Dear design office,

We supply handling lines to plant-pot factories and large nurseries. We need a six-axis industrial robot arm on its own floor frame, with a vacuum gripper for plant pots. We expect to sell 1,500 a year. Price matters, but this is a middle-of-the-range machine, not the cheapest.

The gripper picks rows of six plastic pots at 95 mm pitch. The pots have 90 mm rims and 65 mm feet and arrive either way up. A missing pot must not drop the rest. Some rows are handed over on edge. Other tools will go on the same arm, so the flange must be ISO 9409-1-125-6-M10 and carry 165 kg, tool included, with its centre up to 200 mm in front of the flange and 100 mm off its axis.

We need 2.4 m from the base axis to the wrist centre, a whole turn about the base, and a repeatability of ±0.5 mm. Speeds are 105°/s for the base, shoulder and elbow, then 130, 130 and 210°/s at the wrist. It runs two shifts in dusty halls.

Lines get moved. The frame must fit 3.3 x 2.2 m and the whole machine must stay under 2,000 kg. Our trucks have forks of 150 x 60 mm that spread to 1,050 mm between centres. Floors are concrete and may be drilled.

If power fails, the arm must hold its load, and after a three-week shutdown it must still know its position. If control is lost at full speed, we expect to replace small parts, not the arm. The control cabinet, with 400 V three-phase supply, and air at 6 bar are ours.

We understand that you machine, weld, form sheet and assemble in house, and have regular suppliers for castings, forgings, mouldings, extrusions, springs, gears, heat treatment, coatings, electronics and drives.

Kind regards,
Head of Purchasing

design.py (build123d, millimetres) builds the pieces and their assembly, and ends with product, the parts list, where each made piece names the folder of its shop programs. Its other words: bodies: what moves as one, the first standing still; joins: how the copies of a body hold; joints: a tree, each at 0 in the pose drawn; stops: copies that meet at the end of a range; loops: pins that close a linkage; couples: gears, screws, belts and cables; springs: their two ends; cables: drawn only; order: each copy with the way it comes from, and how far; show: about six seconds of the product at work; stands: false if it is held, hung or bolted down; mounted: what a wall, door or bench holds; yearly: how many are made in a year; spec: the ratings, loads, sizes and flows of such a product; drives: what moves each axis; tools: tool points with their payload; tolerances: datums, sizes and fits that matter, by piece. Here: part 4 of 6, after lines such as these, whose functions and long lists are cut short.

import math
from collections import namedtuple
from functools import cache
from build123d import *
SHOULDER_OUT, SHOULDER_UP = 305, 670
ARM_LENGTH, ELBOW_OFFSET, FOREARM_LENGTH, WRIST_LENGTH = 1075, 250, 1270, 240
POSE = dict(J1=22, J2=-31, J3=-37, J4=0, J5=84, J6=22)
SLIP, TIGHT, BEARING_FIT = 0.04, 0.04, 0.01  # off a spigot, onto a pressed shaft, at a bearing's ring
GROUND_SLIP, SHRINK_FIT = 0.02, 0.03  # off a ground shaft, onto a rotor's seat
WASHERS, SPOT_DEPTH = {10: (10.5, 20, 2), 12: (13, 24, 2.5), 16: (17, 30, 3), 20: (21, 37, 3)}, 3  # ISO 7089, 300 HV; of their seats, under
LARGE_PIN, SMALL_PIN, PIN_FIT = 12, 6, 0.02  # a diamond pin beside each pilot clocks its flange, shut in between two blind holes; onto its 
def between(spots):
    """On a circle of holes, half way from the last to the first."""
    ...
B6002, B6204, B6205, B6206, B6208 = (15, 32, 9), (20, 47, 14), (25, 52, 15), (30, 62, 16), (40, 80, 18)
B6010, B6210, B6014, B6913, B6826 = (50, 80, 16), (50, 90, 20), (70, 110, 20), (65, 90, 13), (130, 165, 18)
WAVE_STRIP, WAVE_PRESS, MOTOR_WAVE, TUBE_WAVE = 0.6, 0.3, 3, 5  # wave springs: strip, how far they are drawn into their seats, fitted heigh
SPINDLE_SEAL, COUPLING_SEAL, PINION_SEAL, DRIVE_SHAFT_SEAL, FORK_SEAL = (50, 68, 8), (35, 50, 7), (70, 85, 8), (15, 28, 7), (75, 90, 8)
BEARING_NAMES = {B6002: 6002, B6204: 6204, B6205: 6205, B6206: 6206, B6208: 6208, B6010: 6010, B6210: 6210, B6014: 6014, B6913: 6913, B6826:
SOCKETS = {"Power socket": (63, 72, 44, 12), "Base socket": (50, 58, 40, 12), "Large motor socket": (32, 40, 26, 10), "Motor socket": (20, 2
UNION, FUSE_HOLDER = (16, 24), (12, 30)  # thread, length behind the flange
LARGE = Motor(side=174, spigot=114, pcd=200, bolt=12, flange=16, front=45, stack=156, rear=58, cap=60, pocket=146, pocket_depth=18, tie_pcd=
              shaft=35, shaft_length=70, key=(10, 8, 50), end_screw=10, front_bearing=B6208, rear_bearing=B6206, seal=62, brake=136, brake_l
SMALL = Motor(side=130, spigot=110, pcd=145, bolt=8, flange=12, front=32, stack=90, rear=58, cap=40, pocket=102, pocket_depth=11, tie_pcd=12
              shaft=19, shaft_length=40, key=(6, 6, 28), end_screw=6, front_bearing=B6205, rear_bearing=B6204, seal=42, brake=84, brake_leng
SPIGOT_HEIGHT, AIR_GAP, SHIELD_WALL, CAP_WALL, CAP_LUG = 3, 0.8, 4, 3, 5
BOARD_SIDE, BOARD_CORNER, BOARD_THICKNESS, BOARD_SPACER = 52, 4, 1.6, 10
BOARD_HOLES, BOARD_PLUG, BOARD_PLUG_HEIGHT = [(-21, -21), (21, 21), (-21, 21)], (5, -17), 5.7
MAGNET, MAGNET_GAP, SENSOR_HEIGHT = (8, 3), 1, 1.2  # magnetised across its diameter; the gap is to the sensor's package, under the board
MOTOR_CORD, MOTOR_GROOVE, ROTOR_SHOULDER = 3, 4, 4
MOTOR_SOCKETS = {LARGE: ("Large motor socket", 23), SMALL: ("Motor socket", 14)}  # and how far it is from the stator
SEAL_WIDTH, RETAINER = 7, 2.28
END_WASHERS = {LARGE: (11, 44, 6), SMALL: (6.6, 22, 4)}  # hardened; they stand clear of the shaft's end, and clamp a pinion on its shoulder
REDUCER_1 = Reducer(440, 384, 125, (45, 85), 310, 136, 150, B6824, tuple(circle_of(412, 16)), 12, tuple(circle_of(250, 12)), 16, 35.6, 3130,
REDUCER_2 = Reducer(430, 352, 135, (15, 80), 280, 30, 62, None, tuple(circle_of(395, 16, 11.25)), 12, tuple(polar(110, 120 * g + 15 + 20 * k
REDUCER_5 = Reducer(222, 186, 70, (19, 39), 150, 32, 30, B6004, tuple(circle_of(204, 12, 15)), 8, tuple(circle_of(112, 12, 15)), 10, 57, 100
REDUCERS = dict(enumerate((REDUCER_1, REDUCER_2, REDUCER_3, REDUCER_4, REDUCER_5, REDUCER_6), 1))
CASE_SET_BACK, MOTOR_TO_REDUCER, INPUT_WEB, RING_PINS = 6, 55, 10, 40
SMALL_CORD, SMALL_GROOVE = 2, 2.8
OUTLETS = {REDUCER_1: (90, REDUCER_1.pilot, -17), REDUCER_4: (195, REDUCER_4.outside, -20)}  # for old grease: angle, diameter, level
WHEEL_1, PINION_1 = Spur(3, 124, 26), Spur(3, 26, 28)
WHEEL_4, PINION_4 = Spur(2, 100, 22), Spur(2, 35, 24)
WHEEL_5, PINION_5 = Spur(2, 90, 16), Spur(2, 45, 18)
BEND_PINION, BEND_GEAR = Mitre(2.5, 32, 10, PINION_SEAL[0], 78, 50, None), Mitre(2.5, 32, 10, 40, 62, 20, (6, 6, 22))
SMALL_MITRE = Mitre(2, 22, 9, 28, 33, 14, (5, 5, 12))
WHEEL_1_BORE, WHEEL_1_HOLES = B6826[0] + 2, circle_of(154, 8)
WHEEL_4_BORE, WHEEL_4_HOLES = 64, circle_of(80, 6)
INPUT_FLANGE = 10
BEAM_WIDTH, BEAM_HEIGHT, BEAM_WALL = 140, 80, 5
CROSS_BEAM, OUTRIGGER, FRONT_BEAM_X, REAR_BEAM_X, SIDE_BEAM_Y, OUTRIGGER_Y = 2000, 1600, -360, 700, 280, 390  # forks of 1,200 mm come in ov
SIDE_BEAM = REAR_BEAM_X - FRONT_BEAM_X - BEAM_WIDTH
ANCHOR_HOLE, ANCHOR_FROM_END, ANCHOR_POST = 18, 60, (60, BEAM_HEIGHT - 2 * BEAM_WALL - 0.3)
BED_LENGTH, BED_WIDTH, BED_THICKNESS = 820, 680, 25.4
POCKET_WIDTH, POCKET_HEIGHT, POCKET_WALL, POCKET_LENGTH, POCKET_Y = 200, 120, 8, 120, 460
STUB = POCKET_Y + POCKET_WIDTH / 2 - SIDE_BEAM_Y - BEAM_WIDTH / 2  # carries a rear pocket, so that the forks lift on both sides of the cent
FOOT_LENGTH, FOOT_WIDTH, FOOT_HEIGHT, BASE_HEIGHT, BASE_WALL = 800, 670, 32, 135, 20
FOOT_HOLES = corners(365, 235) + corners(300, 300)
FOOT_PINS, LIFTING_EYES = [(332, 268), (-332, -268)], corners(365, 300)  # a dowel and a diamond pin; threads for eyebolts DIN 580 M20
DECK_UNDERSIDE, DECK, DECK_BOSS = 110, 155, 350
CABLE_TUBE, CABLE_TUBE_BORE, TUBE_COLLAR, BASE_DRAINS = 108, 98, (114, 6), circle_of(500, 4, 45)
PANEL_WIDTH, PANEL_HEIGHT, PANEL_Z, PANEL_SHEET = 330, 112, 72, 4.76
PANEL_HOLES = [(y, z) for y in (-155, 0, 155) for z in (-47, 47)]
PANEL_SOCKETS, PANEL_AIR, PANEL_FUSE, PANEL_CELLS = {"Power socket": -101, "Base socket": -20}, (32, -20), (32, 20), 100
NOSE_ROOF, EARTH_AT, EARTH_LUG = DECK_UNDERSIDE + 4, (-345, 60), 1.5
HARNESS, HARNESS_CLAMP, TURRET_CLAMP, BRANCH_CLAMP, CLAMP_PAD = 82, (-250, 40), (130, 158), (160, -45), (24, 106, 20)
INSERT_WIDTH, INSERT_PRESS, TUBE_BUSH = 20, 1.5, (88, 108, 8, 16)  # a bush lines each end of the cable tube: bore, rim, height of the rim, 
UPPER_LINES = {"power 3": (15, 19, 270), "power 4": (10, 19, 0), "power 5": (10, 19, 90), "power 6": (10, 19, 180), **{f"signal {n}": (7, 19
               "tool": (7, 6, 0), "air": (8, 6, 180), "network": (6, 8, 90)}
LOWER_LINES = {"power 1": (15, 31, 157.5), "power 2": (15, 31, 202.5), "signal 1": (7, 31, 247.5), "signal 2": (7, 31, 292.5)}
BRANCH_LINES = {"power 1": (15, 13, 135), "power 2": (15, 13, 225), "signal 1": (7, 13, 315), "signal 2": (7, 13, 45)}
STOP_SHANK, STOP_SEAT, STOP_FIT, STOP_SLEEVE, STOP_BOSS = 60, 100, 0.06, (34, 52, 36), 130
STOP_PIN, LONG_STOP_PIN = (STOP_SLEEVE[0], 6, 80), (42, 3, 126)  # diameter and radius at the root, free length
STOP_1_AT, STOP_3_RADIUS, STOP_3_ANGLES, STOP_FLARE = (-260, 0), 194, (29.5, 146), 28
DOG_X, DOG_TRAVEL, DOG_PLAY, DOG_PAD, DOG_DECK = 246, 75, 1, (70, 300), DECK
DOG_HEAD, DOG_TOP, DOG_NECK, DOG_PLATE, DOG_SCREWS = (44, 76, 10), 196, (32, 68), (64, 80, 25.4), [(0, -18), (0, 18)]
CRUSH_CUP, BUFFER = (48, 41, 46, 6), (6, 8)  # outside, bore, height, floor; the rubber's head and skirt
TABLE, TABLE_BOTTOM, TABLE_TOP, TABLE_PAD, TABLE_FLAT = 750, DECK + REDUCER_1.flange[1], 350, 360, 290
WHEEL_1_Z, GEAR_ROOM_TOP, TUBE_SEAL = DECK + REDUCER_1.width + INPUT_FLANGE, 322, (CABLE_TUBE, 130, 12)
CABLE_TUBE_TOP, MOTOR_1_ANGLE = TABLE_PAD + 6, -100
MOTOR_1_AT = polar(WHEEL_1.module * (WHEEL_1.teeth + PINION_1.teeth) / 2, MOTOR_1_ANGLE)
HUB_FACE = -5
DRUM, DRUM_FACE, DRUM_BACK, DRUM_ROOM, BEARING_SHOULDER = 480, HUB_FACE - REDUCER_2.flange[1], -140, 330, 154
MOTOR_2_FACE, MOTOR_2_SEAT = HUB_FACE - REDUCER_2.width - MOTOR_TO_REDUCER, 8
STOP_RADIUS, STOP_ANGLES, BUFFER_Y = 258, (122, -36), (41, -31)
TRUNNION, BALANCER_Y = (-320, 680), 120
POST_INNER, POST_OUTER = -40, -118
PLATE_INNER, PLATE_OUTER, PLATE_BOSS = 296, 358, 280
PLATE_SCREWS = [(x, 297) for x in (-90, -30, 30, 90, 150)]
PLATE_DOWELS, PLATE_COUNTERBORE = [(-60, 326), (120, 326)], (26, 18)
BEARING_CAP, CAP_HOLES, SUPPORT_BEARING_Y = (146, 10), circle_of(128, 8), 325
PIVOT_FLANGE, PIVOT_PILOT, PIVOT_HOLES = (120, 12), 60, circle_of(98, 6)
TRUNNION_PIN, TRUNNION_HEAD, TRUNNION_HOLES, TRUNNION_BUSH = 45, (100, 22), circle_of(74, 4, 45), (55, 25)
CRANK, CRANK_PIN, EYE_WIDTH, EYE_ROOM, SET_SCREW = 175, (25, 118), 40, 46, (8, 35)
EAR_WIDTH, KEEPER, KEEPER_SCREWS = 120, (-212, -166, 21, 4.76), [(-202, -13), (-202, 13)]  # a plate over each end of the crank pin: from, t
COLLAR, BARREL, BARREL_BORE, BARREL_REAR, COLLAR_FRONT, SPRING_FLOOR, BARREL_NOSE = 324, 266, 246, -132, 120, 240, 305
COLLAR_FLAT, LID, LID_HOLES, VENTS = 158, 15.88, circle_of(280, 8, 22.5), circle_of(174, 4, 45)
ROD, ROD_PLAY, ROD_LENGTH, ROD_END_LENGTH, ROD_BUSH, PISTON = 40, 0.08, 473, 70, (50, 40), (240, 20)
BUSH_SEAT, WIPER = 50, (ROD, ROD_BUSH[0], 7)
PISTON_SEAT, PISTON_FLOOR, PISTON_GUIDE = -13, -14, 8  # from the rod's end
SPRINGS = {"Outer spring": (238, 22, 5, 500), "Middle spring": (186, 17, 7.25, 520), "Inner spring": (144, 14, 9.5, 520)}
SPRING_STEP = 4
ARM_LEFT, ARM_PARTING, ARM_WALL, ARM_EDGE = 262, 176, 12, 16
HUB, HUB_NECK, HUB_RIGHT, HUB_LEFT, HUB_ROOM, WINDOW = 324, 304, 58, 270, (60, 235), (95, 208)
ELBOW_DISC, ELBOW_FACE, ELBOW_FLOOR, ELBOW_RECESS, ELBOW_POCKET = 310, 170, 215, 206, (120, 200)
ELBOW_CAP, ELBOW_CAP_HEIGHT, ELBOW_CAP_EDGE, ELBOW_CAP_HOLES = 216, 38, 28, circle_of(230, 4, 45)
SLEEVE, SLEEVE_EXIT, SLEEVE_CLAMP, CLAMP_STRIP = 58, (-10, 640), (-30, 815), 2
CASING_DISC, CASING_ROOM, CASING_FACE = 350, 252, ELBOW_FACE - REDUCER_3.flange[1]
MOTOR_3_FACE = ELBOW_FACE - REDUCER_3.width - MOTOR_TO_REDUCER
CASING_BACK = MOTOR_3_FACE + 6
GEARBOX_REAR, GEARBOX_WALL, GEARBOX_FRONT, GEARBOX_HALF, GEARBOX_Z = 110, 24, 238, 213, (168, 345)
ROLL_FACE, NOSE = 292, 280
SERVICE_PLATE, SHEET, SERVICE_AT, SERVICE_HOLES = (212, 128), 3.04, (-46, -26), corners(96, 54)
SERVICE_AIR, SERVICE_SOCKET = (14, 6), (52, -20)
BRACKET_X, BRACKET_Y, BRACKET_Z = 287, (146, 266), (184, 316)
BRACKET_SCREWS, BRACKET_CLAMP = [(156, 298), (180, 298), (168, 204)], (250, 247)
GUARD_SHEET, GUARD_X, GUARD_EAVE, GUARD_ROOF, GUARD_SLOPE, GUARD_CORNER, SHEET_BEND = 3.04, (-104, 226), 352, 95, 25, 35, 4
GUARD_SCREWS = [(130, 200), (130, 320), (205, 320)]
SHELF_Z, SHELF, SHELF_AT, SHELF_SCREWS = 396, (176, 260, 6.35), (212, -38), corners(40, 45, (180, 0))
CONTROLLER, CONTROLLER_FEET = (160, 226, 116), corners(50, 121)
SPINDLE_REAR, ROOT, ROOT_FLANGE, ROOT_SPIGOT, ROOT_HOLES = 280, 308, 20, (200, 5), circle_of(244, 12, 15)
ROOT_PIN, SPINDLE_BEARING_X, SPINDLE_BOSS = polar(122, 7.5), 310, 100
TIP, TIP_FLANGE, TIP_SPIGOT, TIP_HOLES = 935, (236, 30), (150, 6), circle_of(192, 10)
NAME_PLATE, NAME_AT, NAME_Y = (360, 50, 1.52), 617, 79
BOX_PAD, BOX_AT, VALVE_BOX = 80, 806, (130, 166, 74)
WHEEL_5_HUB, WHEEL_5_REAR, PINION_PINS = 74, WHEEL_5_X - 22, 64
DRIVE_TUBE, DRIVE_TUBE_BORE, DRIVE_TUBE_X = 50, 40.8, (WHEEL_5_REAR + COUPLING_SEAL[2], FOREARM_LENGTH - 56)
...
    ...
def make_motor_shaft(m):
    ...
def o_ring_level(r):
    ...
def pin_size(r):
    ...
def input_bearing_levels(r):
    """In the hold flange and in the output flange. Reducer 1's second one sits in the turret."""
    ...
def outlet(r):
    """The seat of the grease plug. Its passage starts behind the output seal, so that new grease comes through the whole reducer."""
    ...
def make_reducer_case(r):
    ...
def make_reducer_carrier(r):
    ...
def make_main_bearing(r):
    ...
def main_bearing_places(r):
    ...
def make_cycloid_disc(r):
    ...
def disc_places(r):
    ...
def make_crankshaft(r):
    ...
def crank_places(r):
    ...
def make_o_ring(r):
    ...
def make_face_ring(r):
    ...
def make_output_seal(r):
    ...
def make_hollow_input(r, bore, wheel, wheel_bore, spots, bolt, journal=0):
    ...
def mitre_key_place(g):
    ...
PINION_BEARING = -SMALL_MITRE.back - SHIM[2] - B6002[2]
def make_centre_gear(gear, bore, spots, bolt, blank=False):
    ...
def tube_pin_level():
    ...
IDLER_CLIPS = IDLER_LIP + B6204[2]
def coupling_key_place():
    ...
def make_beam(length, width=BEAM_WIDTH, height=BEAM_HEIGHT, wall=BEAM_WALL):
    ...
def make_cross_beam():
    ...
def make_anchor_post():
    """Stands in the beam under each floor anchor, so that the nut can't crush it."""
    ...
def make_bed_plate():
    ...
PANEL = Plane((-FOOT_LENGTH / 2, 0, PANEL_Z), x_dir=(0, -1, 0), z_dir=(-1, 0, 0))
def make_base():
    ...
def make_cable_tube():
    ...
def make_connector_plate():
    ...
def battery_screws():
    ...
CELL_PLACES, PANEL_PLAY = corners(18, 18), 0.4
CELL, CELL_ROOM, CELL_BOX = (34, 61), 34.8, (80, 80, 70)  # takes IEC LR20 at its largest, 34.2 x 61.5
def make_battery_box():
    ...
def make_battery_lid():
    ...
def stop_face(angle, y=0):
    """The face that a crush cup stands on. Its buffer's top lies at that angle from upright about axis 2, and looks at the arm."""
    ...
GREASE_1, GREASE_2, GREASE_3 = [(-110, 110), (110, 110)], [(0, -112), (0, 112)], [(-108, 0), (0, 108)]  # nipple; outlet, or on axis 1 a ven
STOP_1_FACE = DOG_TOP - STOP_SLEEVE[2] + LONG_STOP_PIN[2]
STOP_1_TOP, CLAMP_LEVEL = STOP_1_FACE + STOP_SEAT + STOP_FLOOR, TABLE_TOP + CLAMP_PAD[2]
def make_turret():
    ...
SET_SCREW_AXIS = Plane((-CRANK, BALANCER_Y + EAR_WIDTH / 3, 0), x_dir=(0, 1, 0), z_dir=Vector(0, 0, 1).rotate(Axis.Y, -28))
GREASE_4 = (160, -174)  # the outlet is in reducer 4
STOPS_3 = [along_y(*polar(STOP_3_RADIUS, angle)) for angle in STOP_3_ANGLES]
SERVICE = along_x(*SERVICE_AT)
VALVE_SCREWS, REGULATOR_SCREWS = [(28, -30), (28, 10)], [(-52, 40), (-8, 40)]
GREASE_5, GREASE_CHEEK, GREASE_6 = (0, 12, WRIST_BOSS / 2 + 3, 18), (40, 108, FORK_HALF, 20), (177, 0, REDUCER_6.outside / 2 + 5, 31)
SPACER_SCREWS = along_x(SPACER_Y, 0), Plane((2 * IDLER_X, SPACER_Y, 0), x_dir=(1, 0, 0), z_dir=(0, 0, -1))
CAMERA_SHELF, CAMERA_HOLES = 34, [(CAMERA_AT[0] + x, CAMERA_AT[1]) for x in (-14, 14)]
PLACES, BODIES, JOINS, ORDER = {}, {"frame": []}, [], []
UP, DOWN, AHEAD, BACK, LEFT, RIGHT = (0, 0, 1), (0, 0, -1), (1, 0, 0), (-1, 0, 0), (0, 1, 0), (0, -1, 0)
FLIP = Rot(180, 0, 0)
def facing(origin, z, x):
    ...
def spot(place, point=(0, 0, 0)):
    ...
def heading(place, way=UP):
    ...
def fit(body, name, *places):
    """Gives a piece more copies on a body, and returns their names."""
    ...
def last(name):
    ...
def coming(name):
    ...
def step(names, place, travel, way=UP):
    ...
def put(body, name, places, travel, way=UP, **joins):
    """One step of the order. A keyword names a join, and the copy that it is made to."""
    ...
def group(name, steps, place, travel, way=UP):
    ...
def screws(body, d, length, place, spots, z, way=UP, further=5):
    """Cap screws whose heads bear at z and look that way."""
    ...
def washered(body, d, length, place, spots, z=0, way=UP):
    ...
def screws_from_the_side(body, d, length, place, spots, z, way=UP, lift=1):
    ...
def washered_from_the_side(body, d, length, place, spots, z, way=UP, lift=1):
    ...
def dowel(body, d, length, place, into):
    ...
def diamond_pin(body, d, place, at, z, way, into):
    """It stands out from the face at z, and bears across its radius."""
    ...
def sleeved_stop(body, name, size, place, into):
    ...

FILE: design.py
def buffer(place):
    return [put("turret", "Crush cup", place, 25), screws("turret", 8, 20, place, [(0, 0)], CRUSH_CUP[3]), put("turret", "Buffer", place * Pos(0, 0, CRUSH_CUP[2]), 15, press=last("Crush cup"))]


def key(body, size, place):
    return {"put": fit(body, "Key {}x{}x{}".format(*size), place), "path": [heading(place, (size[1], 0, 0)), heading(place, (0, 0, size[2] + 30))]}


def set_screw(body, length, tip):
    """tip: where its point bears; it looks along z."""
    return put(body, f"Set screw M8x{length}", tip * Pos(0, 0, length), 130)


def o_ring(body, pitch, cord, place, travel=20):
    """In its groove under the face at z = 0."""
    return put(body, f"O-ring {pitch - cord}x{cord}", place * Pos(0, 0, -squeezed(cord) / 2), travel)


def gasket(body, name, place, thickness):
    return put(body, name, place * Pos(0, 0, (squeezed(thickness) - thickness) / 2), 20)


def insert(body, name, route, clamp, way=UP):
    """It lies in that clamp, turned as the bundle is, and comes from that side of it."""
    middle = (clamp * Pos(0, 0, SLEEVE / 2)).position
    point, along, side = min(((p, along, side) for (_, p, *_), along, side in frames(route)), key=lambda row: (row[0] + row[1] * INSERT_WIDTH / 2 - middle).length)
    JOINS.append([coming(name), coming("Harness clamp" if body == "frame" else "Sleeve clamp"), "clamp"])
    return step(fit(body, name, facing(point, along, side)), clamp, HARNESS + 12, way)


def saddle(body, name, d, place):
    return [put(body, name, place, d + 12), screws(body, 6, 12, place, clamp_holes(d), CLAMP_STRIP, further=d + 4)]


def bearing(size, place, inner, outer, travel, way=UP, on_shaft="press", floats=False):
    """inner, outer: the body of each ring, and the copy that holds it. floats: the outer ring slides in its seat."""
    name = f"Bearing {BEARING_NAMES[size]}"
    rings = [*fit(inner[0], f"{name} inner ring", place), *fit(outer[0], f"{name} outer ring", place)]
    JOINS.extend([[rings[0], inner[1], on_shaft]] + [[rings[1], outer[1], "press"]] * (not floats))
    return step(rings, place, travel, way)


def through_wall(body, name, thread, place, wall):
    return [put(body, name, place, 40), put(body, f"Lock nut M{thread}", place * Pos(0, 0, -wall) * FLIP, 35)]


def socket(body, name, place, wall):
    return through_wall(body, name, SOCKETS[name][0], place, wall)


def grease_plugs(body, place, x, y, height, _):
    return [put(body, "Grease plug", place * at, 20) for at in (Pos(x, y, height), Pos(x, y, -height) * FLIP)]


def greasers(body, places):
    return [put(body, name, place, 20) for name, place in zip(("Grease nipple", "Grease plug"), places)]


def motor(axis, m, place, body, clock=0, turn=0, pinion=None):
    """A servomotor, built on the bench. clock: where its power socket points; turn: where its key does."""
    size, rotor = "Large" if m is LARGE else "Small", f"rotor {axis}"
    case, shaft = place * Rot(0, 0, clock), place * Rot(0, 0, turn)
    front, rear, spindle = (coming(f"{size} {name}") for name in ("front shield", "rear shield", "motor shaft"))
    level = lambda z: case * Pos(0, 0, z)
    brake_end = brake_floor(m) - m.brake_length
    steps = [
        put(body, f"{size} front shield", case, 100),
        bearing(m.front_bearing, level(front_bearing_level(m)), (rotor, spindle), (body, front), 60, DOWN),
        put(body, f"{size} bearing retainer", level(front_bearing_level(m) - RETAINER), 30, DOWN),
        screws(body, 4, 10, case, retainer_holes(m), front_bearing_level(m) - RETAINER, DOWN),
        put(rotor, f"{size} motor shaft", shaft, 130, DOWN),
        step(fit(body, f"{size} stator", case) + fit(rotor, f"{size} rotor", shaft), case, 300, DOWN),
        bearing(m.rear_bearing, level(brake_floor(m) + SHIELD_WALL + MOTOR_WAVE), (rotor, spindle), (body, rear), 90, DOWN, floats=True),
        put(body, f"{size} wave spring", level(brake_floor(m) + SHIELD_WALL), 70, DOWN),
        put(body, f"{size} rear shield", case, 110, DOWN),
        screws(body, 6, tie_length(m), case, tie_holes(m), rear_face(m), DOWN),
        {"put": fit(rotor, f"{size} brake key", shaft * brake_key_place(m)), "path": [heading(shaft, (8, 0, 0)), heading(shaft, (0, 0, -70))]},
        step(fit(body, f"{size} brake", case) + fit(rotor, f"{size} brake disc", shaft), case, 70, DOWN),
        screws(body, 5, 30, case, brake_holes(m), brake_floor(m) - 22, DOWN),
        put(rotor, "Magnet holder", level(shaft_end(m)), 30, DOWN, glue=spindle),
        put(rotor, "Encoder magnet", level(board_level(m) + SENSOR_HEIGHT + MAGNET_GAP), 20, DOWN, glue=last("Magnet holder")),
        put(body, "Board spacer", [case * Pos(x, y, brake_end) * FLIP for x, y in BOARD_HOLES], 20),
        put(body, "Encoder board", level(board_level(m)) * FLIP, 20),
        screws(body, 3, 6, case, BOARD_HOLES, board_level(m) - BOARD_THICKNESS, DOWN),
        group(f"cap {axis}", [put(body, f"{size} encoder cap", level(rear_face(m)) * FLIP, 70), *socket(body, "Encoder socket", level(rear_face(m) - m.cap) * FLIP, CAP_WALL)], case, 70, DOWN),
        screws(body, 4, 12, case, cap_holes(m), rear_face(m) - CAP_LUG, DOWN),
        put(body, MOTOR_SOCKETS[m][0], case * socket_place(m).location, 20),
        put(body, f"{size} shaft seal", level(SPIGOT_HEIGHT - 1) * FLIP, 90, DOWN, press=front),  # its lip toward the gear room
        o_ring(body, flange_ring(m), MOTOR_CORD, case, 90),
        put(rotor, f"{size} key", shaft * key_place(m), 20, AHEAD),
    ]
    JOINS.extend([last(f"{size} {name}"), spindle, "press"] for name in ("rotor", "brake disc"))  # the rotor goes on at 90 C, which its magnets bear, over a shaft chilled in dry ice
    if pinion:
        washer = m.shaft_length + 1
        steps += [put(rotor, pinion, shaft, 90), put(rotor, f"{size} end washer", shaft * Pos(0, 0, washer), 70),
                  screws(rotor, m.end_screw, 30 if m is LARGE else 16, shaft, [(0, 0)], washer + END_WASHERS[m][2])]
    elif not REDUCERS[axis].input_bearing:
        steps += [put(rotor, f"Reducer {axis} input gear", shaft, 90), screws(rotor, m.end_screw, 30, shaft, [(0, 0)], m.shaft_length + INPUT_WEB)]
    MOTORS[axis] = (m, case, [last(f"{size} stator"), last(f"{size} rotor")])
    return [group(f"motor {axis}", steps, case, 130, DOWN), screws(body, m.bolt, 35 if m is LARGE else 25, case, mounting_holes(m), -m.flange, DOWN)]


def reducer(axis, case, carrier, driven=None):
    """case, carrier, driven: the body and the place of each."""
    r, name, (body, place) = REDUCERS[axis], f"Reducer {axis}", carrier
    parts = [*fit(case[0], f"{name} case", case[1]), *fit(case[0], f"{name} seal", case[1]), *fit(case[0], f"{name} O-ring", case[1] * Pos(0, 0, o_ring_level(r))),
             *fit(body, f"{name} carrier", place), *fit(body, f"{name} face ring", place * Pos(0, 0, -squeezed(SMALL_CORD) / 2)),
             *fit(body, f"{name} main bearing", *(place * at for at in main_bearing_places(r))), *fit(body, f"{name} disc", *(place * at for at in disc_places(r))),
             *fit(body, f"{name} crankshaft", *(place * at for at in crank_places(r)))]
    if driven:
        parts += fit(driven[0], f"{name} input gear", driven[1])
    for level in input_bearing_levels(r):
        parts += fit(driven[0], f"{name} input inner ring", place * Pos(0, 0, level)) + fit(body, f"{name} input outer ring", place * Pos(0, 0, level))
    steps = [step(parts, place, r.width + 20), diamond_pin(case[0], pin_size(r), case[1], between(r.case_holes), -r.flange[1], DOWN, f"{name} case-1"),
             diamond_pin(body, pin_size(r), place, between(r.output_holes), 0, UP, f"{name} carrier-1")]
    plug = [put(case[0], "Grease plug", case[1] * outlet(r).location, 20)] if r in OUTLETS else []
    return group(f"pinned reducer {axis}", steps + plug, place, r.width + 20)


def case_screws(axis, body, place, length):
    r = REDUCERS[axis]
    return screws(body, r.case_bolt, length, place, r.case_holes, -r.flange[0])


def output_screws(axis, body, place, length, grip):
    return screws(body, REDUCERS[axis].output_bolt, length, place, REDUCERS[axis].output_holes, grip)


def link_screws(axis, body, place, length, skin):
    """The same on washers, through a casting whose skin lies so far from the reducer."""
    return washered(body, REDUCERS[axis].output_bolt, length, place, REDUCERS[axis].output_holes, skin - SPOT_DEPTH)


def centre_gear(axis, place, wheel, spots, bolt, length):
    under = -REDUCERS[axis].width - INPUT_FLANGE - wheel.width
    return [put(f"input {axis}", f"Centre gear {axis}", place * Pos(0, 0, under), 70, DOWN), screws(f"input {axis}", bolt, length, place, spots, under, DOWN)]


def mitre(body, name, g, place, into):
    return [key(body, g.key, place * mitre_key_place(g)), put(body, name, place, 45, press=into)]


def cross_shaft(body, place, housing, screw):
    shaft = coming("Cross shaft")
    seated = lambda y: bearing(B6205, place * Pos(0, 0, -y - B6205[2]), (body, shaft), housing, 90)
    steps = [put(body, "Cross shaft", place, 100), seated(CROSS_BEARINGS_Y[1]), put(housing[0], "Bearing spacer", place * Pos(0, 0, -CROSS_BEARINGS_Y[1]), 70), seated(CROSS_BEARINGS_Y[0]),
             *mitre(body, "Small mitre gear", SMALL_MITRE, place, shaft)]
    return [group(body, steps, place, 100, DOWN), set_screw(housing[0], SET_SCREW[1], screw * Pos(0, 0, (B6205[1] - SLIP) / 2))]


BASE = Pos(0, 0, BEAM_HEIGHT + BED_THICKNESS) * Rot(0, 0, 180)
TURRET = BASE * Rot(0, 0, POSE["J1"])
ARM = TURRET * Pos(SHOULDER_OUT, 0, SHOULDER_UP) * Rot(0, POSE["J2"], 0)
CASING = ARM * Pos(0, 0, ARM_LENGTH) * Rot(0, -POSE["J3"], 0)
FOREARM = CASING * Pos(0, 0, ELBOW_OFFSET) * Rot(POSE["J4"], 0, 0)
CENTRE = FOREARM * Pos(FOREARM_LENGTH, 0, 0)
WRIST = CENTRE * Rot(0, POSE["J5"], 0)
X, Y = along_x().location, along_y().location
TOOL = WRIST * X * Pos(0, 0, WRIST_LENGTH) * Rot(0, 0, POSE["J6"])
BAR = TOOL * Pos(0, 0, BAR_TOP)
CRANK_AT = (TURRET.inverse() * ARM * Pos(-CRANK, BALANCER_Y, 0)).position
ROD_REACH = math.hypot(CRANK_AT.X - TRUNNION[0], CRANK_AT.Z - TRUNNION[1])
BALANCER = TURRET * Pos(TRUNNION[0], BALANCER_Y, TRUNNION[1]) * Rot(0, math.degrees(math.asin((TRUNNION[1] - CRANK_AT.Z) / ROD_REACH)), 0)
ROD_REAR = ROD_REACH - ROD_END_LENGTH - ROD_LENGTH
SPRING_SEAT = ROD_REAR + PISTON_SEAT
MOTORS = {}

# The harness's clamps and its way
LINKS = {"frame": BASE, "turret": TURRET, "arm": ARM, "casing": CASING, "forearm": FOREARM, "wrist": WRIST, "flange": BAR}
IN_BASE, ON_TURRET, AT_BRANCH = BASE * facing((*HARNESS_CLAMP, NOSE_ROOF), DOWN, LEFT), TURRET * facing((*TURRET_CLAMP, CLAMP_LEVEL), UP, RIGHT), TURRET * facing((*BRANCH_CLAMP, CLAMP_LEVEL), UP, BACK)
ON_ARM, ON_CASING = ARM * facing((SLEEVE_CLAMP[0], ARM_LEFT, SLEEVE_CLAMP[1]), LEFT, BACK), CASING * facing((BRACKET_X, *BRACKET_CLAMP), BACK, DOWN)


def on(body, *points, place=None):
    return [(body, Vector(spot(place or LINKS[body], point))) for point in points]


def clamped(body, clamp, d=SLEEVE):
    """Straight through a clamp's insert, along the clamp's y."""
    return [(*point, Vector(heading(clamp, LEFT))) for point in on(body, *((0, side * INSERT_WIDTH / 2, d / 2 + 1) for side in (-1, 1)), place=clamp)]


def directions(route):
    chords = [(b[1] - a[1]).normalized() for a, b in zip(route, route[1:])]
    return [point[2] if len(point) > 2 else (a + b).normalized() for point, a, b in zip(route, chords[:1] + chords, chords + chords[-1:])]


def frames(route):
    """Each point, the bundle's direction there, and where its angles count from."""
    side = Vector(heading(BASE, LEFT))
    for point, way in zip(route, directions(route)):
        side = (side - way * side.dot(way)).normalized()
        yield point, way, side


RISER = clamped("frame", IN_BASE, HARNESS) + on("frame", (-140, 14, 50), (-32, 0, 54), (0, 0, 130), (0, 0, 260)) + on("turret", (0, 0, 365))
CLIMB = (on("turret", (-6, 30, 440), (-12, 120, 462), (46, 166, 418)) + clamped("turret", ON_TURRET) + on("turret", (194, 158, 434), (250, 158, 462), (345, 158, 462), (398, 158, 492))
         + on("arm", (15, 158, -150), (0, 160, 0), (0, 165, 220), (0, 178, 430)))
UP_THE_ARM = on("arm", (-5, 205, 555), (-12, 259, 650), (-25, 294, 745))
OVER_THE_ELBOW = on("arm", (-50, 298, 885), (-104, 302, 936), (-150, 306, 980), (-185, 320, 1062), (-95, 338, 1118)) + on("casing", (0, 342, 62), (115, 322, 135), (200, 322, 196), (247, 298, 237))
TRUNK = RISER + CLIMB + UP_THE_ARM + clamped("arm", ON_ARM) + OVER_THE_ELBOW + clamped("casing", ON_CASING)
BRANCH = on("turret", (38, 6, 412), (110, 22, 408), (146, 2, 401)) + clamped("turret", AT_BRANCH) + on("turret", (160, -137, 400))


def floor_frame():
    lying = lambda x, y, turn=0, z=BEAM_HEIGHT / 2: Pos(x, y, z) * Rot(0, 0, turn)
    steps = [
        put("frame", "Cross beam", [lying(x, 0, 90) for x in (FRONT_BEAM_X, REAR_BEAM_X)], 100),
        *(put("frame", "Anchor post", Pos(x, side * (CROSS_BEAM / 2 - ANCHOR_FROM_END), BEAM_WALL), 110, (0, side, 0), weld=f"Cross beam-{k}") for k, x in enumerate((FRONT_BEAM_X, REAR_BEAM_X), 1) for side in (1, -1)),
        put("frame", "Side beam", [lying((FRONT_BEAM_X + REAR_BEAM_X) / 2, side * SIDE_BEAM_Y) for side in (-1, 1)], 100, weld="Cross beam-1"),
        put("frame", "Outrigger", lying(FRONT_BEAM_X - (BEAM_WIDTH + OUTRIGGER) / 2, OUTRIGGER_Y), 100, weld="Cross beam-1"),
        put("frame", "Bed plate", Pos(0, 0, BEAM_HEIGHT), 100, weld="Cross beam-1"),
        *(put("frame", "Stub", lying(-FRONT_BEAM_X, side * (SIDE_BEAM_Y + (BEAM_WIDTH + STUB) / 2), 90), 100, weld=f"Side beam-{k}") for k, side in enumerate((-1, 1), 1)),
        put("frame", "Fork pocket", [lying(FRONT_BEAM_X, side * POCKET_Y, 0, BEAM_HEIGHT + POCKET_HEIGHT / 2) for side in (-1, 1)], 100, weld="Cross beam-1"),
        *(put("frame", "Fork pocket", lying(-FRONT_BEAM_X, side * POCKET_Y, 0, BEAM_HEIGHT + POCKET_HEIGHT / 2), 100, weld=f"Stub-{k}") for k, side in enumerate((-1, 1), 1)),
        dowel("frame", LARGE_PIN, 2 * LARGE_PIN, BASE * Pos(*FOOT_PINS[0], -LARGE_PIN), "Bed plate-1"),
        diamond_pin("frame", LARGE_PIN, BASE, FOOT_PINS[1], 0, UP, "Bed plate-1"),
    ]
    JOINS.extend([f"Side beam-{k}", other, "weld"] for k in (1, 2) for other in ("Cross beam-2", "Bed plate-1"))
    return steps

def axis_1():
    down, panel = facing((0, 0, DECK), DOWN, AHEAD), BASE * PANEL.location
    case, cells = TURRET * down, panel * Pos(PANEL_CELLS, 0, PANEL_SHEET)
    gearing = [reducer(1, ("turret", case), ("frame", BASE * down), ("input 1", case)), *centre_gear(1, case, WHEEL_1, WHEEL_1_HOLES, 8, 35),
               bearing(B6826, TURRET * Pos(0, 0, GEAR_ROOM_TOP + 3), ("input 1", "Reducer 1 input gear-1"), ("turret", "Turret-1"), 40)]
    turret = [put("turret", "Turret", TURRET, 100), group("reducer 1", gearing, case, 130), case_screws(1, "turret", case, 60),
              put("turret", "Tube seal", TURRET * Pos(0, 0, TABLE_PAD - TUBE_SEAL[2]), 30, press="Turret-1"),
              *greasers("turret", [TURRET * Pos(x, y, TABLE_TOP) for x, y in GREASE_1]), *greasers("turret", [TURRET * SHOULDER.location * Pos(x, y, MOTOR_2_FACE) * FLIP for x, y in GREASE_2]),
              *(s for angle, y in zip(STOP_ANGLES, BUFFER_Y) for s in buffer(TURRET * stop_face(angle, y).location)),
              insert("turret", "Sleeve insert", TRUNK, ON_TURRET), *saddle("turret", "Sleeve clamp", SLEEVE, ON_TURRET),
              insert("turret", "Branch insert", BRANCH, AT_BRANCH), *saddle("turret", "Sleeve clamp", SLEEVE, AT_BRANCH),
              *sleeved_stop("turret", "Long stop pin", LONG_STOP_PIN, TURRET * Pos(*STOP_1_AT, STOP_1_FACE) * FLIP, "Turret-1")]
    earth, under = BASE * facing((*EARTH_AT, NOSE_ROOF), DOWN, RIGHT), BASE * Pos(DOG_X, 0, DOG_FOOT) * FLIP
    foot = [put("frame", "Base", BASE, 100), put("frame", "Cable tube", BASE, 70, glue="Base-1"), put("frame", "Earth lug", earth, 130), screws("frame", 6, 12, earth, [(0, 0)], EARTH_LUG),
            put("dog", "Stop dog", BASE * Pos(DOG_X, 0, 0), 130), put("dog", "Dog plate", under, 130), *washered("dog", 16, 60, under, DOG_SCREWS, DOG_PLATE[2]),
            insert("frame", "Harness insert", TRUNK, IN_BASE), *saddle("frame", "Harness clamp", HARNESS, IN_BASE), group("turret", turret, BASE, 230), *link_screws(1, "frame", BASE * down, 75, DECK - DECK_UNDERSIDE),
            *(put("frame", "Tube bush", BASE * end, 130, press="Cable tube-1") for end in (Pos(0, 0, CABLE_TUBE_TOP), Pos(0, 0, DECK_UNDERSIDE) * FLIP))]
    plate = [put("frame", "Connector plate", panel, 50), *(s for name, x in PANEL_SOCKETS.items() for s in socket("frame", name, panel * Pos(x, 0, PANEL_SHEET), PANEL_SHEET)),
             *through_wall("frame", "Bulkhead union", UNION[0], panel * Pos(*PANEL_AIR, PANEL_SHEET), PANEL_SHEET), *through_wall("frame", "Fuse holder", FUSE_HOLDER[0], panel * Pos(*PANEL_FUSE, PANEL_SHEET), PANEL_SHEET),
             put("frame", "Battery box", cells, 30), screws("frame", 4, 10, panel, battery_screws(), PANEL_SHEET + 5.5),
             put("frame", "D cell", [cells * Pos(x, y, CELL_BOX[2] - 3 - CELL[1]) for x, y in CELL_PLACES], 70), put("frame", "Battery lid", cells, 30), screws("frame", 4, 12, cells, [(0, 0)], CELL_BOX[2])]
    return [group("foot", foot, BASE, 100), *washered_from_the_side("frame", 20, 55, BASE, FOOT_HOLES, FOOT_HEIGHT - SPOT_DEPTH, lift=110),
            group("connector plate", plate, panel, 50), screws("frame", 6, 12, panel, PANEL_HOLES, PANEL_SHEET),
            *motor(1, LARGE, TURRET * facing((*MOTOR_1_AT, TABLE_PAD), DOWN, AHEAD), "turret", 0, turned_to_mesh(WHEEL_1, PINION_1, -MOTOR_1_ANGLE), "Pinion 1")]


def balancer():
    axis = BALANCER * X
    rod = axis * Pos(0, 0, ROD_REAR)
    piston = [put("rod", "Balancer rod", rod, 50), put("rod", "Piston", rod, 40, DOWN), screws("rod", 20, 50, rod, [(0, 0)], PISTON_FLOOR, DOWN)]
    return [
        put("balancer", "Balancer case", BALANCER, 100),
        *(put("balancer", "Trunnion bush", BALANCER * facing((0, side * (COLLAR_FLAT - TRUNNION_BUSH[1]), 0), (0, side, 0), AHEAD), 40, press="Balancer case-1") for side in (1, -1)),
        put("balancer", "Rod bush", axis * Pos(0, 0, BARREL_NOSE - BUSH_SEAT), 60, press="Balancer case-1"),
        *(put("balancer", name, axis * Pos(0, 0, SPRING_SEAT + k * SPRING_STEP), 400, DOWN) for k, name in enumerate(SPRINGS)),
        group("piston", piston, axis, 580, DOWN),  # a press holds it against the springs until the lid is on
        put("balancer", "Balancer lid", axis * Pos(0, 0, BARREL_REAR - LID), 30, DOWN),
        screws("balancer", 8, 30, axis, LID_HOLES, BARREL_REAR - LID, DOWN),
        put("balancer", "Rod wiper", axis * Pos(0, 0, BARREL_NOSE) * FLIP, 170, DOWN, press="Balancer case-1"),
        put("rod", "Rod end", BALANCER * Pos(ROD_REACH, 0, 0), 50, AHEAD),
    ]


def axis_2():
    drum, hub, trunnion = TURRET * SHOULDER.location, ARM * Y, TURRET * TRUNNION_AXIS.location
    case, carrier = drum * Pos(0, 0, HUB_FACE), hub * Pos(0, 0, HUB_FACE)
    pins = trunnion * Pos(0, 0, PLATE_OUTER), trunnion * Pos(0, 0, POST_OUTER) * FLIP
    ears = hub * Pos(0, 0, BALANCER_Y - EAR_WIDTH / 2) * FLIP, hub * Pos(0, 0, BALANCER_Y + EAR_WIDTH / 2)
    keeper = lambda ear: [put("arm", "Keeper plate", ear, 20), screws("arm", 6, 16, ear, KEEPER_SCREWS, KEEPER[3])]
    lock = ARM * SET_SCREW_AXIS.offset((CRANK_PIN[0] - SLIP) / 2 + SET_SCREW[1]).location
    return [
        reducer(2, ("turret", case), ("arm", carrier)),
        *washered("turret", 12, 75, drum, REDUCER_2.case_holes, DRUM_BACK + SPOT_DEPTH, DOWN),
        group("lower arm", [put("arm", "Lower arm", ARM, 60, LEFT), *keeper(ears[0])], ARM, 60, LEFT),
        *link_screws(2, "arm", carrier, 90, HUB_ROOM[0] - HUB_FACE),
        put("arm", "Pivot", hub, 30),
        screws("arm", 10, 30, hub, PIVOT_HOLES, HUB_LEFT + PIVOT_FLANGE[1]),
        group("balancer", balancer(), BALANCER, 600, BACK),
        # The crank pin goes in with the arm upright, and a jack screw in the lid holds the piston meanwhile
        put("arm", "Crank pin", hub * Pos(-CRANK, 0, BALANCER_Y - CRANK_PIN[1] / 2), 240),
        {"put": fit("arm", "Set screw M8x35", lock), "path": [heading(lock, (0, 0, SET_SCREW[1] + 10)), heading(ARM, (0, 400, 0))]},
        *keeper(ears[1]),
        # The side plate is hung on its bearing before its screws are tightened; then the dowels' holes are drilled and reamed through both castings
        put("turret", "Side plate", TURRET, 90, LEFT),
        bearing(B6014, drum * Pos(0, 0, SUPPORT_BEARING_Y), ("arm", "Pivot-1"), ("turret", "Side plate-1"), 50, floats=True),
        screws("turret", 16, 75, TURRET * Y, side_view(PLATE_SCREWS), PLATE_OUTER - PLATE_COUNTERBORE[1]),
        *(put("turret", "Dowel 12x60", TURRET * Y * Pos(x, y, TABLE_FLAT - 18), 100, press="Turret-1") for x, y in side_view(PLATE_DOWELS)),
        put("turret", "Bearing cap", drum * Pos(0, 0, PLATE_OUTER), 30),
        screws("turret", 6, 20, drum, CAP_HOLES, PLATE_OUTER + BEARING_CAP[1]),
        *(s for pin in pins for s in (put("turret", "Trunnion pin", pin, 115), screws("turret", 8, 25, pin, TRUNNION_HOLES, TRUNNION_HEAD[1] - 10), put("turret", "Grease nipple", pin * Pos(0, 0, TRUNNION_HEAD[1]), 20))),
        *motor(2, LARGE, drum * Pos(0, 0, MOTOR_2_FACE), "turret", 180),
    ]


def axis_3():
    elbow, case, carrier = CASING * Y, CASING * Y * Pos(0, 0, ELBOW_FACE), ARM * ELBOW_AXIS.location * Pos(0, 0, ELBOW_FACE)
    cap = ARM * ELBOW_AXIS.location * Pos(0, 0, HUB_LEFT)
    casing = [put("casing", "Elbow casing", CASING, 100), reducer(3, ("casing", case), ("arm", carrier)), case_screws(3, "casing", case, 50),
              *greasers("casing", [elbow * Pos(x, y, CASING_BACK) * FLIP for x, y in GREASE_3]), put("casing", "Grease nipple", CASING * Pos(*GREASE_4, GEARBOX_Z[1]), 20),
              *(s for stop in STOPS_3 for s in sleeved_stop("casing", "Stop pin", STOP_PIN, CASING * stop.offset(CASING_FACE).location, "Elbow casing-1"))]
    return [
        group("elbow", casing, elbow, 60, DOWN),
        *link_screws(3, "arm", carrier, 75, ELBOW_FLOOR - ELBOW_FACE),
        put("arm", "Elbow cap", cap, 30),
        screws("arm", 5, 12, cap, ELBOW_CAP_HOLES, CAP_LUG),
        insert("arm", "Sleeve insert", TRUNK, ON_ARM),
        *saddle("arm", "Sleeve clamp", SLEEVE, ON_ARM),
        *motor(3, LARGE, elbow * Pos(0, 0, MOTOR_3_FACE), "casing", 180),
    ]


def axis_4():
    case, axis = CASING * ROLL_AXIS.offset(ROLL_FACE).location, FOREARM * X
    carrier, apex = axis * Pos(0, 0, ROLL_FACE), CENTRE * X
    turn = 180 / SMALL_MITRE.teeth + POSE["J5"]
    shaft, plate = axis * Rot(0, 0, turn), coming("Spindle plate")
    pins = lambda level, reach, into: [dowel("drive tube", 6, 16, axis * Rot(0, 0, side) * along_x(0, level).offset(reach - 16).location, into) for side in (0, 180)]
    rear_collar, front_collar = axis * Pos(0, 0, SPINDLE_BEARING_X + B6010[2]), apex * Pos(0, 0, TUBE_BEARING_X - B6210[2] - THRUST_COLLAR[1])
    lock = lambda collar: set_screw("drive tube", 8, collar * along_x(0, THRUST_COLLAR[1] / 2).offset((DRIVE_TUBE - GROUND_SLIP) / 2).location)
    tube = [put("drive tube", "Drive tube", axis, 50), put("drive tube", "Tube wheel", axis, 50, DOWN, glue="Drive tube-1"), *pins(tube_pin_level(), WHEEL_5_HUB / 2 - 0.5, "Tube wheel-1")]
    steady = axis * Pos(0, 0, STEADY_X)
    ring = [bearing(B6002, steady, ("rotor 6", "Drive shaft-1"), ("drive tube", "Steady ring-1"), 30, on_shaft="glue"), put("drive tube", "Steady ring", steady, 30, press="Drive tube-1")]
    inner = [put("rotor 6", "Drive shaft", shaft, 50), group("steady", ring, axis, 600), key("rotor 6", COUPLING_KEY, shaft * coupling_key_place() * FLIP),
             put("rotor 6", "Coupling", shaft, 50, DOWN, press="Drive shaft-1")]
    # The seals' lips look at the grease. Shafts go through them over a fitting cone, and the retaining compound under the tube's wheel and pinion seals those joints
    spindle = [
        reducer(4, ("casing", case), ("forearm", carrier), ("input 4", case)),
        *centre_gear(4, case, WHEEL_4, WHEEL_4_HOLES, 6, 30),
        # The plate takes its pin and its seal on the bench, so that no press force goes through the reducer's bearings
        group("spindle plate", [put("forearm", "Spindle plate", axis, 50), diamond_pin("forearm", SMALL_PIN, axis, ROOT_PIN, ROOT, UP, plate),
                                put("forearm", "Spindle seal", carrier * Pos(0, 0, 1), 30, DOWN, press=plate)], axis, 50),
        output_screws(4, "forearm", carrier, 45, ROOT + ROOT_SPIGOT[1] - ROLL_FACE),
        put("forearm", "Tube wave spring", axis * Pos(0, 0, SPINDLE_BEARING_X - TUBE_WAVE), 40),
        bearing(B6010, axis * Pos(0, 0, SPINDLE_BEARING_X), ("drive tube", "Drive tube-1"), ("forearm", plate), 40, on_shaft="glue", floats=True),
        group("drive tube", tube, axis, 1120, DOWN),
        put("drive tube", "Thrust collar", rear_collar, 950),
        lock(rear_collar),
        put("drive tube", "Thrust collar", front_collar, 110),
        bearing(B6210, apex * Pos(0, 0, TUBE_BEARING_X - B6210[2]), ("drive tube", "Drive tube-1"), ("forearm", "Wrist housing-1"), 60, on_shaft="glue", floats=True),
        put("drive tube", "Pinion shim", apex * Pos(0, 0, TUBE_BEARING_X), 40),  # picked on the bench, from the depth of the wrist's shoulder and the pinion's mounting distance
        put("forearm", "Pinion seal", apex * Pos(0, 0, TUBE_BEARING_X + PINION_SEAL[2]) * FLIP, 40, DOWN, press="Wrist housing-1"),  # the bearing pushes it into its seat as the wrist goes on
        put("drive tube", "Bend pinion", apex, 40, glue="Drive tube-1"),
        *pins(FOREARM_LENGTH - PINION_PINS, BEND_PINION.hub / 2 - 0.5, "Bend pinion-1"),
        lock(front_collar),
        put("drive tube", "Drive shaft seal", apex * Pos(0, 0, PINION_BEARING) * FLIP, 30, DOWN, press="Bend pinion-1"),
        bearing(B6002, apex * Pos(0, 0, PINION_BEARING), ("rotor 6", "Drive shaft-1"), ("drive tube", "Bend pinion-1"), 30, on_shaft="glue"),
        group("drive shaft", inner, axis, 1160, DOWN),
        put("drive tube", "Coupling seal", axis * Pos(0, 0, WHEEL_5_REAR), 20, DOWN, press="Tube wheel-1"),
        put("rotor 6", "Shim", apex * Pos(0, 0, -SMALL_MITRE.back - SHIM[2]), 30),
        *mitre("rotor 6", "Small mitre gear", SMALL_MITRE, apex * Rot(0, 0, turn), "Drive shaft-1"),
    ]
    faces = [CASING * at.offset(GEARBOX_REAR).location for at in WRIST_MOTOR_AXES]
    return [
        group("spindle", spindle, axis, 180),
        case_screws(4, "casing", case, 35),
        put("forearm", "Forearm", FOREARM, 960, AHEAD),
        *washered_from_the_side("forearm", 10, 35, axis, ROOT_HOLES, ROOT + ROOT_FLANGE),
        diamond_pin("forearm", SMALL_PIN, axis, between(TIP_HOLES), TIP, UP, "Forearm-1"),
        *motor(6, SMALL, faces[2], "casing", 90, turn),
        *motor(4, SMALL, faces[0], "casing", 90, turned_to_mesh(WHEEL_4, PINION_4, 0), "Pinion 4"),
        *motor(5, SMALL, faces[1], "casing", 90, turned_to_mesh(WHEEL_5, PINION_5, 180), "Pinion 5"),
    ]


def axis_5():
    drum, fork = facing((0, BEND_FACE, 0), RIGHT, AHEAD), WRIST * Y
    case, carrier = CENTRE * drum, WRIST * drum
    driven = case * Rot(0, 0, 180 / BEND_GEAR.teeth)
    idler = WRIST * facing((IDLER_X, GEAR_Y, 0), LEFT, BACK)
    nose, cover = WRIST * X * Pos(0, 0, FLANGE_FACE), fork * Pos(0, 0, FORK_OUTER + squeezed(COVER_GASKET))
    flange, nose_input = TOOL * Pos(0, 0, -FLANGE_THICKNESS), nose * Rot(0, 0, 90)
    bend = [reducer(5, ("forearm", case), ("wrist", carrier), ("input 5", driven)), *mitre("input 5", "Bend gear", BEND_GEAR, driven * Pos(0, 0, BEND_FACE) * FLIP, "Reducer 5 input gear-1")]
    twist = [reducer(6, ("wrist", nose), ("flange", flange), ("input 6", nose_input)),
             *mitre("input 6", "Small mitre gear", SMALL_MITRE, nose_input * Pos(0, 0, 2 * IDLER_X - FLANGE_FACE) * FLIP, "Reducer 6 input gear-1")]
    clips = idler * Pos(0, 0, IDLER_CLIPS)
    idle = [put("idler", "Idler", idler, 30), bearing(B6204, idler * Pos(0, 0, IDLER_LIP), ("wrist", "Idler pin-1"), ("idler", "Idler-1"), 30), put("idler", "Bore circlip", clips, 20)]
    sealed = [put("wrist", "Wrist fork", WRIST, 50), put("wrist", "Fork seal", fork * Pos(0, 0, FORK_SEAL_Y + FORK_SEAL[2]) * FLIP, 70, DOWN, press="Wrist fork-1")]
    return [
        put("forearm", "Wrist housing", CENTRE, 340, AHEAD),
        *washered_from_the_side("forearm", 10, 55, FOREARM * X, TIP_HOLES, TIP - TIP_FLANGE[1], DOWN),
        *grease_plugs("forearm", CENTRE, *GREASE_5),
        group("reducer 5", bend, case, 90),
        case_screws(5, "forearm", case, 35),
        put("forearm", "Seal sleeve", CENTRE * Y, 40, glue="Wrist housing-1"),
        group("fork", sealed, WRIST, 280, LEFT),
        bearing(B6913, CENTRE * Y * Pos(0, 0, FORK_INNER), ("forearm", "Wrist housing-1"), ("wrist", "Wrist fork-1"), 60, floats=True),
        put("forearm", "Snap ring", CENTRE * Y * Pos(0, 0, SNAP_RING_Y), 45),
        *cross_shaft("shaft A", WRIST * facing((0, 0, 0), RIGHT, BACK), ("forearm", "Wrist housing-1"), CENTRE * SPACER_SCREWS[0].location),
        # The fork hangs on its bearing before its screws are tightened; then the dowels' holes are drilled and reamed through the cheek into it
        put("wrist", "Wrist cheek", WRIST, 40, RIGHT),
        *washered("wrist", 10, 35, fork * Pos(0, 0, BEND_FACE - CHEEK_GRIP) * FLIP, REDUCER_5.output_holes),
        *washered("wrist", 12, 40, fork * Pos(0, 0, BEND_FACE - CHEEK_GRIP) * FLIP, CHEEK_SCREWS),
        *(dowel("wrist", LARGE_PIN, 40, fork * Pos(x, y, BEND_FACE + 20) * FLIP, "Wrist fork-1") for x, y in side_view(CHEEK_DOWELS)),
        group("reducer 6", twist, nose, 60),
        case_screws(6, "wrist", nose, 30),
        put("wrist", "Idler pin", fork * Pos(IDLER_X, 0, 0), 60, press="Wrist fork-1"),
        *cross_shaft("shaft C", WRIST * facing((2 * IDLER_X, 0, 0), RIGHT, BACK), ("wrist", "Wrist fork-1"), WRIST * SPACER_SCREWS[1].location),
        group("idler", idle, idler, 40),
        put("wrist", "Shaft circlip", clips, 20),
        gasket("wrist", "Cover gasket", fork * Pos(0, 0, FORK_OUTER), COVER_GASKET),
        put("wrist", "Gear cover", cover, 20),
        screws("wrist", 5, 16, cover, side_view(COVER_SCREWS), COVER_SHEET),
        *grease_plugs("wrist", WRIST, *GREASE_CHEEK),
        *grease_plugs("wrist", WRIST, *GREASE_6),
        # The flange takes its dowel on the bench, so that no press force goes through the reducer's bearings
        group("tool flange", [put("flange", "Tool flange", flange, 20), dowel("flange", 10, 24, TOOL * Pos(*ISO_PIN, -10), "Tool flange-1")], flange, 20),
        output_screws(6, "flange", flange, 20, FLANGE_THICKNESS - 9),
    ]


def gripper():
    ejector, hat, gap = BAR * Pos(EJECTOR_AT, 0, 0), TOOL * Pos(0, 0, ADAPTER_THICKNESS), squeezed(END_GASKET)
    ends = [BAR * facing((side * BAR_LENGTH / 2, 0, 0), (side, 0, 0), (0, side, 0)) for side in (1, -1)]
    camera = [put("flange", "Camera bracket", BAR, 30), put("flange", "Camera", BAR * Pos(*CAMERA_AT, CAMERA_SHELF), 40, DOWN), screws("flange", 3, 8, BAR, CAMERA_HOLES, CAMERA_SHELF + GUARD_SHEET)]
    bar = [
        put("flange", "Gripper bar", BAR, 50),
        *(s for end in ends for s in (gasket("flange", "End gasket", end, END_GASKET), put("flange", "End cap", end * Pos(0, 0, gap), 20), screws("flange", 5, 25, end, END_SCREWS, gap + END_CAP))),
        put("flange", "Foam pad", BAR * Pos(0, 0, BAR_HEIGHT), 20, glue="Gripper bar-1"),
        group("ejector", [step(fit("flange", "Ejector", ejector) + fit("flange", "Silencer", ejector), ejector, 30), o_ring("flange", PORT_RING, SMALL_CORD, ejector)], ejector, 30, DOWN),
        screws("flange", 4, 45, ejector, EJECTOR_SCREWS, 7 - EJECTOR[2], DOWN),
        put("flange", "Air fitting", ejector * along_y(EJECTOR_INLET, -EJECTOR[2] / 2).offset(EJECTOR[1] / 2).location, 20),
        put("flange", "Hat bracket", hat, 30, DOWN),
        screws("flange", 6, 16, hat, HAT_FLOOR_HOLES, HAT_HEIGHT - HAT_WALL, DOWN),
    ]
    return [
        put("flange", "Tool adapter", TOOL, 30),
        screws("flange", 10, 30, TOOL, ISO_HOLES, ADAPTER_THICKNESS - 11),  # ISO 9409-1-125-6-M10
        group("gripper", bar, TOOL, 30),
        screws("flange", 8, 20, hat, HAT_WING_HOLES, HAT_WALL),
        group("camera", camera, BAR, 40, LEFT),
        screws("flange", 4, 10, BAR * Y, side_view(CAMERA_SCREWS), BAR_WIDTH / 2 + GUARD_SHEET),
    ]


SERVICE_FACE = CASING * SERVICE.offset(GEARBOX_FRONT + SHEET).location
CONTROLLER_AT = CASING * Pos(*SHELF_AT, SHELF_Z + SHELF[2])
BOX_SEAT = FOREARM * Pos(BOX_AT, 0, BOX_PAD + HAT_HEIGHT)
BOX_TOP = BOX_SEAT * Pos(0, 0, VALVE_BOX[2])

def fittings():
    plate = [put("casing", "Service plate", SERVICE_FACE * Pos(0, 0, -SHEET), 30), *socket("casing", "Tool socket", SERVICE_FACE * Pos(*SERVICE_SOCKET), SHEET),
             *through_wall("casing", "Bulkhead union", UNION[0], SERVICE_FACE * Pos(*SERVICE_AIR), SHEET)]
    front = CASING * X * Pos(0, 0, BRACKET_X)
    bracket = [put("casing", "Sleeve bracket", front, 20), insert("casing", "Sleeve insert", TRUNK, ON_CASING), put("casing", "Sleeve clamp", ON_CASING, 70),
               screws("casing", 6, 16, front, across(SLEEVE, BRACKET_CLAMP), COVER_SHEET), put("casing", "Nut M6", [ON_CASING * Pos(x, y, CLAMP_STRIP) for x, y in clamp_holes(SLEEVE)], 70)]
    return [
        group("service plate", plate, SERVICE_FACE, 30),
        screws("casing", 5, 12, SERVICE_FACE, SERVICE_HOLES, 0),
        put("casing", "Tool plug", SERVICE_FACE * Pos(*SERVICE_SOCKET, SOCKETS["Tool socket"][2]), 30),
        put("casing", "Motor guard", CASING, 100, LEFT),
        screws("casing", 5, 12, CASING * Y, side_view(GUARD_SCREWS), GEARBOX_HALF + GUARD_SHEET),
        group("sleeve bracket", bracket, front, 80),
        screws("casing", 6, 16, CASING * X, BRACKET_SCREWS, BRACKET_X + COVER_SHEET),
        put("casing", "Shelf", CASING * Pos(0, 0, SHELF_Z), 20),
        screws("casing", 6, 16, CASING, SHELF_SCREWS, SHELF_Z + SHELF[2]),
        step(fit("casing", "Controller", CONTROLLER_AT) + fit("casing", "Controller lid", CONTROLLER_AT), CONTROLLER_AT, 30),
        screws("casing", 5, 16, CONTROLLER_AT, CONTROLLER_FEET, 10),
        put("forearm", "Name plate", FOREARM * along_y(NAME_AT, 0).offset(NAME_Y + 2).location, 20, glue="Forearm-1"),
        put("forearm", "Hat bracket", BOX_SEAT * FLIP, 20, DOWN),
        screws("forearm", 6, 16, BOX_SEAT, HAT_FLOOR_HOLES, HAT_WALL - HAT_HEIGHT),
        put("forearm", "Valve box", BOX_SEAT, 20),
        *screws_from_the_side("forearm", 8, 25, BOX_SEAT, HAT_WING_HOLES, -HAT_WALL, DOWN),
        put("forearm", "Valve", BOX_TOP, 20),
        put("forearm", "Regulator", BOX_TOP, 20),
        screws("forearm", 4, 40, BOX_TOP, VALVE_SCREWS + REGULATOR_SCREWS, 32),
    ]


STEPS = [s for stage in (floor_frame, axis_1, axis_2, axis_3, axis_4, axis_5, gripper, fittings) for s in stage()]

if __name__ == "__main__":
    assembly = Compound(children=[
        *[at * make_cross_beam() for at in PLACES["Cross beam"]],  # Cross beam
        *[at * make_anchor_post() for at in PLACES["Anchor post"]],  # Anchor post
        *[at * make_beam(SIDE_BEAM) for at in PLACES["Side beam"]],  # Side beam
        PLACES["Outrigger"][0] * make_beam(OUTRIGGER),  # Outrigger-1
        PLACES["Bed plate"][0] * make_bed_plate(),  # Bed plate-1
        *[at * make_beam(STUB) for at in PLACES["Stub"]],  # Stub
        *[at * make_beam(POCKET_LENGTH, POCKET_WIDTH, POCKET_HEIGHT, POCKET_WALL) for at in PLACES["Fork pocket"]],  # Fork pocket
        PLACES["Reducer 1 case"][0] * make_reducer_case(REDUCER_1),  # Reducer 1 case-1
        PLACES["Reducer 1 seal"][0] * make_output_seal(REDUCER_1),  # Reducer 1 seal-1
        PLACES["Reducer 1 O-ring"][0] * make_o_ring(REDUCER_1),  # Reducer 1 O-ring-1
        PLACES["Reducer 1 carrier"][0] * make_reducer_carrier(REDUCER_1),  # Reducer 1 carrier-1
        PLACES["Reducer 1 face ring"][0] * make_face_ring(REDUCER_1),  # Reducer 1 face ring-1
        *[at * make_main_bearing(REDUCER_1) for at in PLACES["Reducer 1 main bearing"]],  # Reducer 1 main bearing
        *[at * make_cycloid_disc(REDUCER_1) for at in PLACES["Reducer 1 disc"]],  # Reducer 1 disc
        *[at * make_crankshaft(REDUCER_1) for at in PLACES["Reducer 1 crankshaft"]],  # Reducer 1 crankshaft
        PLACES["Reducer 1 input gear"][0] * make_hollow_input(REDUCER_1, CABLE_TUBE + 4, WHEEL_1, WHEEL_1_BORE, WHEEL_1_HOLES, 8, GEAR_ROOM_TOP + 3 + B6826[2] - WHEEL_1_Z),  # Reducer 1 input gear-1
        PLACES["Reducer 1 input inner ring"][0] * make_inner_ring(REDUCER_1.input_bearing),  # Reducer 1 input inner ring-1
        PLACES["Reducer 1 input outer ring"][0] * make_outer_ring(REDUCER_1.input_bearing),  # Reducer 1 input outer ring-1
        PLACES["Centre gear 1"][0] * make_centre_gear(WHEEL_1, WHEEL_1_BORE, WHEEL_1_HOLES, 8),  # Centre gear 1-1
        PLACES["Bearing 6826 inner ring"][0] * make_inner_ring(B6826),  # Bearing 6826 inner ring-1
        PLACES["Bearing 6826 outer ring"][0] * make_outer_ring(B6826),  # Bearing 6826 outer ring-1
        PLACES["Turret"][0] * make_turret(),  # Turret-1
        PLACES["Tube seal"][0] * make_lip_seal(*TUBE_SEAL),  # Tube seal-1
        *[at * make_grease_nipple() for at in PLACES["Grease nipple"]],  # Grease nipple
        *[at * make_grease_plug() for at in PLACES["Grease plug"]],  # Grease plug
        *[at * make_buffer() for at in PLACES["Buffer"]],  # Buffer
        *[at * make_crush_cup() for at in PLACES["Crush cup"]],  # Crush cup
        *[at * make_stop_pin(STOP_PIN) for at in PLACES["Stop pin"]],  # Stop pin
        PLACES["Long stop pin"][0] * make_stop_pin(LONG_STOP_PIN),  # Long stop pin-1
        *[at * make_ring(*STOP_SLEEVE) for at in PLACES["Stop sleeve"]],  # Stop sleeve
        PLACES["Stop dog"][0] * make_stop_dog(),  # Stop dog-1
        PLACES["Dog plate"][0] * make_dog_plate(),  # Dog plate-1
        *[at * make_saddle_clamp(SLEEVE) for at in PLACES["Sleeve clamp"]],  # Sleeve clamp
        *[at * make_insert(SLEEVE, UPPER_LINES) for at in PLACES["Sleeve insert"]],  # Sleeve insert
        PLACES["Branch insert"][0] * make_insert(SLEEVE, BRANCH_LINES),  # Branch insert-1
        PLACES["Harness insert"][0] * make_insert(HARNESS, UPPER_LINES | LOWER_LINES),  # Harness insert-1
        PLACES["Base"][0] * make_base(),  # Base-1
        PLACES["Cable tube"][0] * make_cable_tube(),  # Cable tube-1
        *[at * make_tube_bush() for at in PLACES["Tube bush"]],  # Tube bush
        PLACES["Earth lug"][0] * make_earth_lug(),  # Earth lug-1
        PLACES["Harness clamp"][0] * make_saddle_clamp(HARNESS),  # Harness clamp-1
        PLACES["Connector plate"][0] * make_connector_plate(),  # Connector plate-1
        PLACES["Power socket"][0] * make_socket(*SOCKETS["Power socket"]),  # Power socket-1
        PLACES["Lock nut M63"][0] * make_lock_nut(63),  # Lock nut M63-1
        PLACES["Base socket"][0] * make_socket(*SOCKETS["Base socket"]),  # Base socket-1
        PLACES["Lock nut M50"][0] * make_lock_nut(50),  # Lock nut M50-1
        *[at * make_bulkhead_union() for at in PLACES["Bulkhead union"]],  # Bulkhead union
        *[at * make_lock_nut(16) for at in PLACES["Lock nut M16"]],  # Lock nut M16
        PLACES["Fuse holder"][0] * make_fuse_holder(),  # Fuse holder-1
        PLACES["Lock nut M12"][0] * make_lock_nut(12),  # Lock nut M12-1
        PLACES["Battery box"][0] * make_battery_box(),  # Battery box-1
        *[at * make_pin(*CELL) for at in PLACES["D cell"]],  # D cell
        PLACES["Battery lid"][0] * make_battery_lid(),  # Battery lid-1
        *[at * make_front_shield(LARGE) for at in PLACES["Large front shield"]],  # Large front shield
        *[at * make_inner_ring(B6208) for at in PLACES["Bearing 6208 inner ring"]],  # Bearing 6208 inner ring
        *[at * make_outer_ring(B6208) for at in PLACES["Bearing 6208 outer ring"]],  # Bearing 6208 outer ring
        *[at * make_bearing_retainer(LARGE) for at in PLACES["Large bearing retainer"]],  # Large bearing retainer
        *[at * make_motor_shaft(LARGE) for at in PLACES["Large motor shaft"]],  # Large motor shaft
        *[at * make_stator(LARGE) for at in PLACES["Large stator"]],  # Large stator
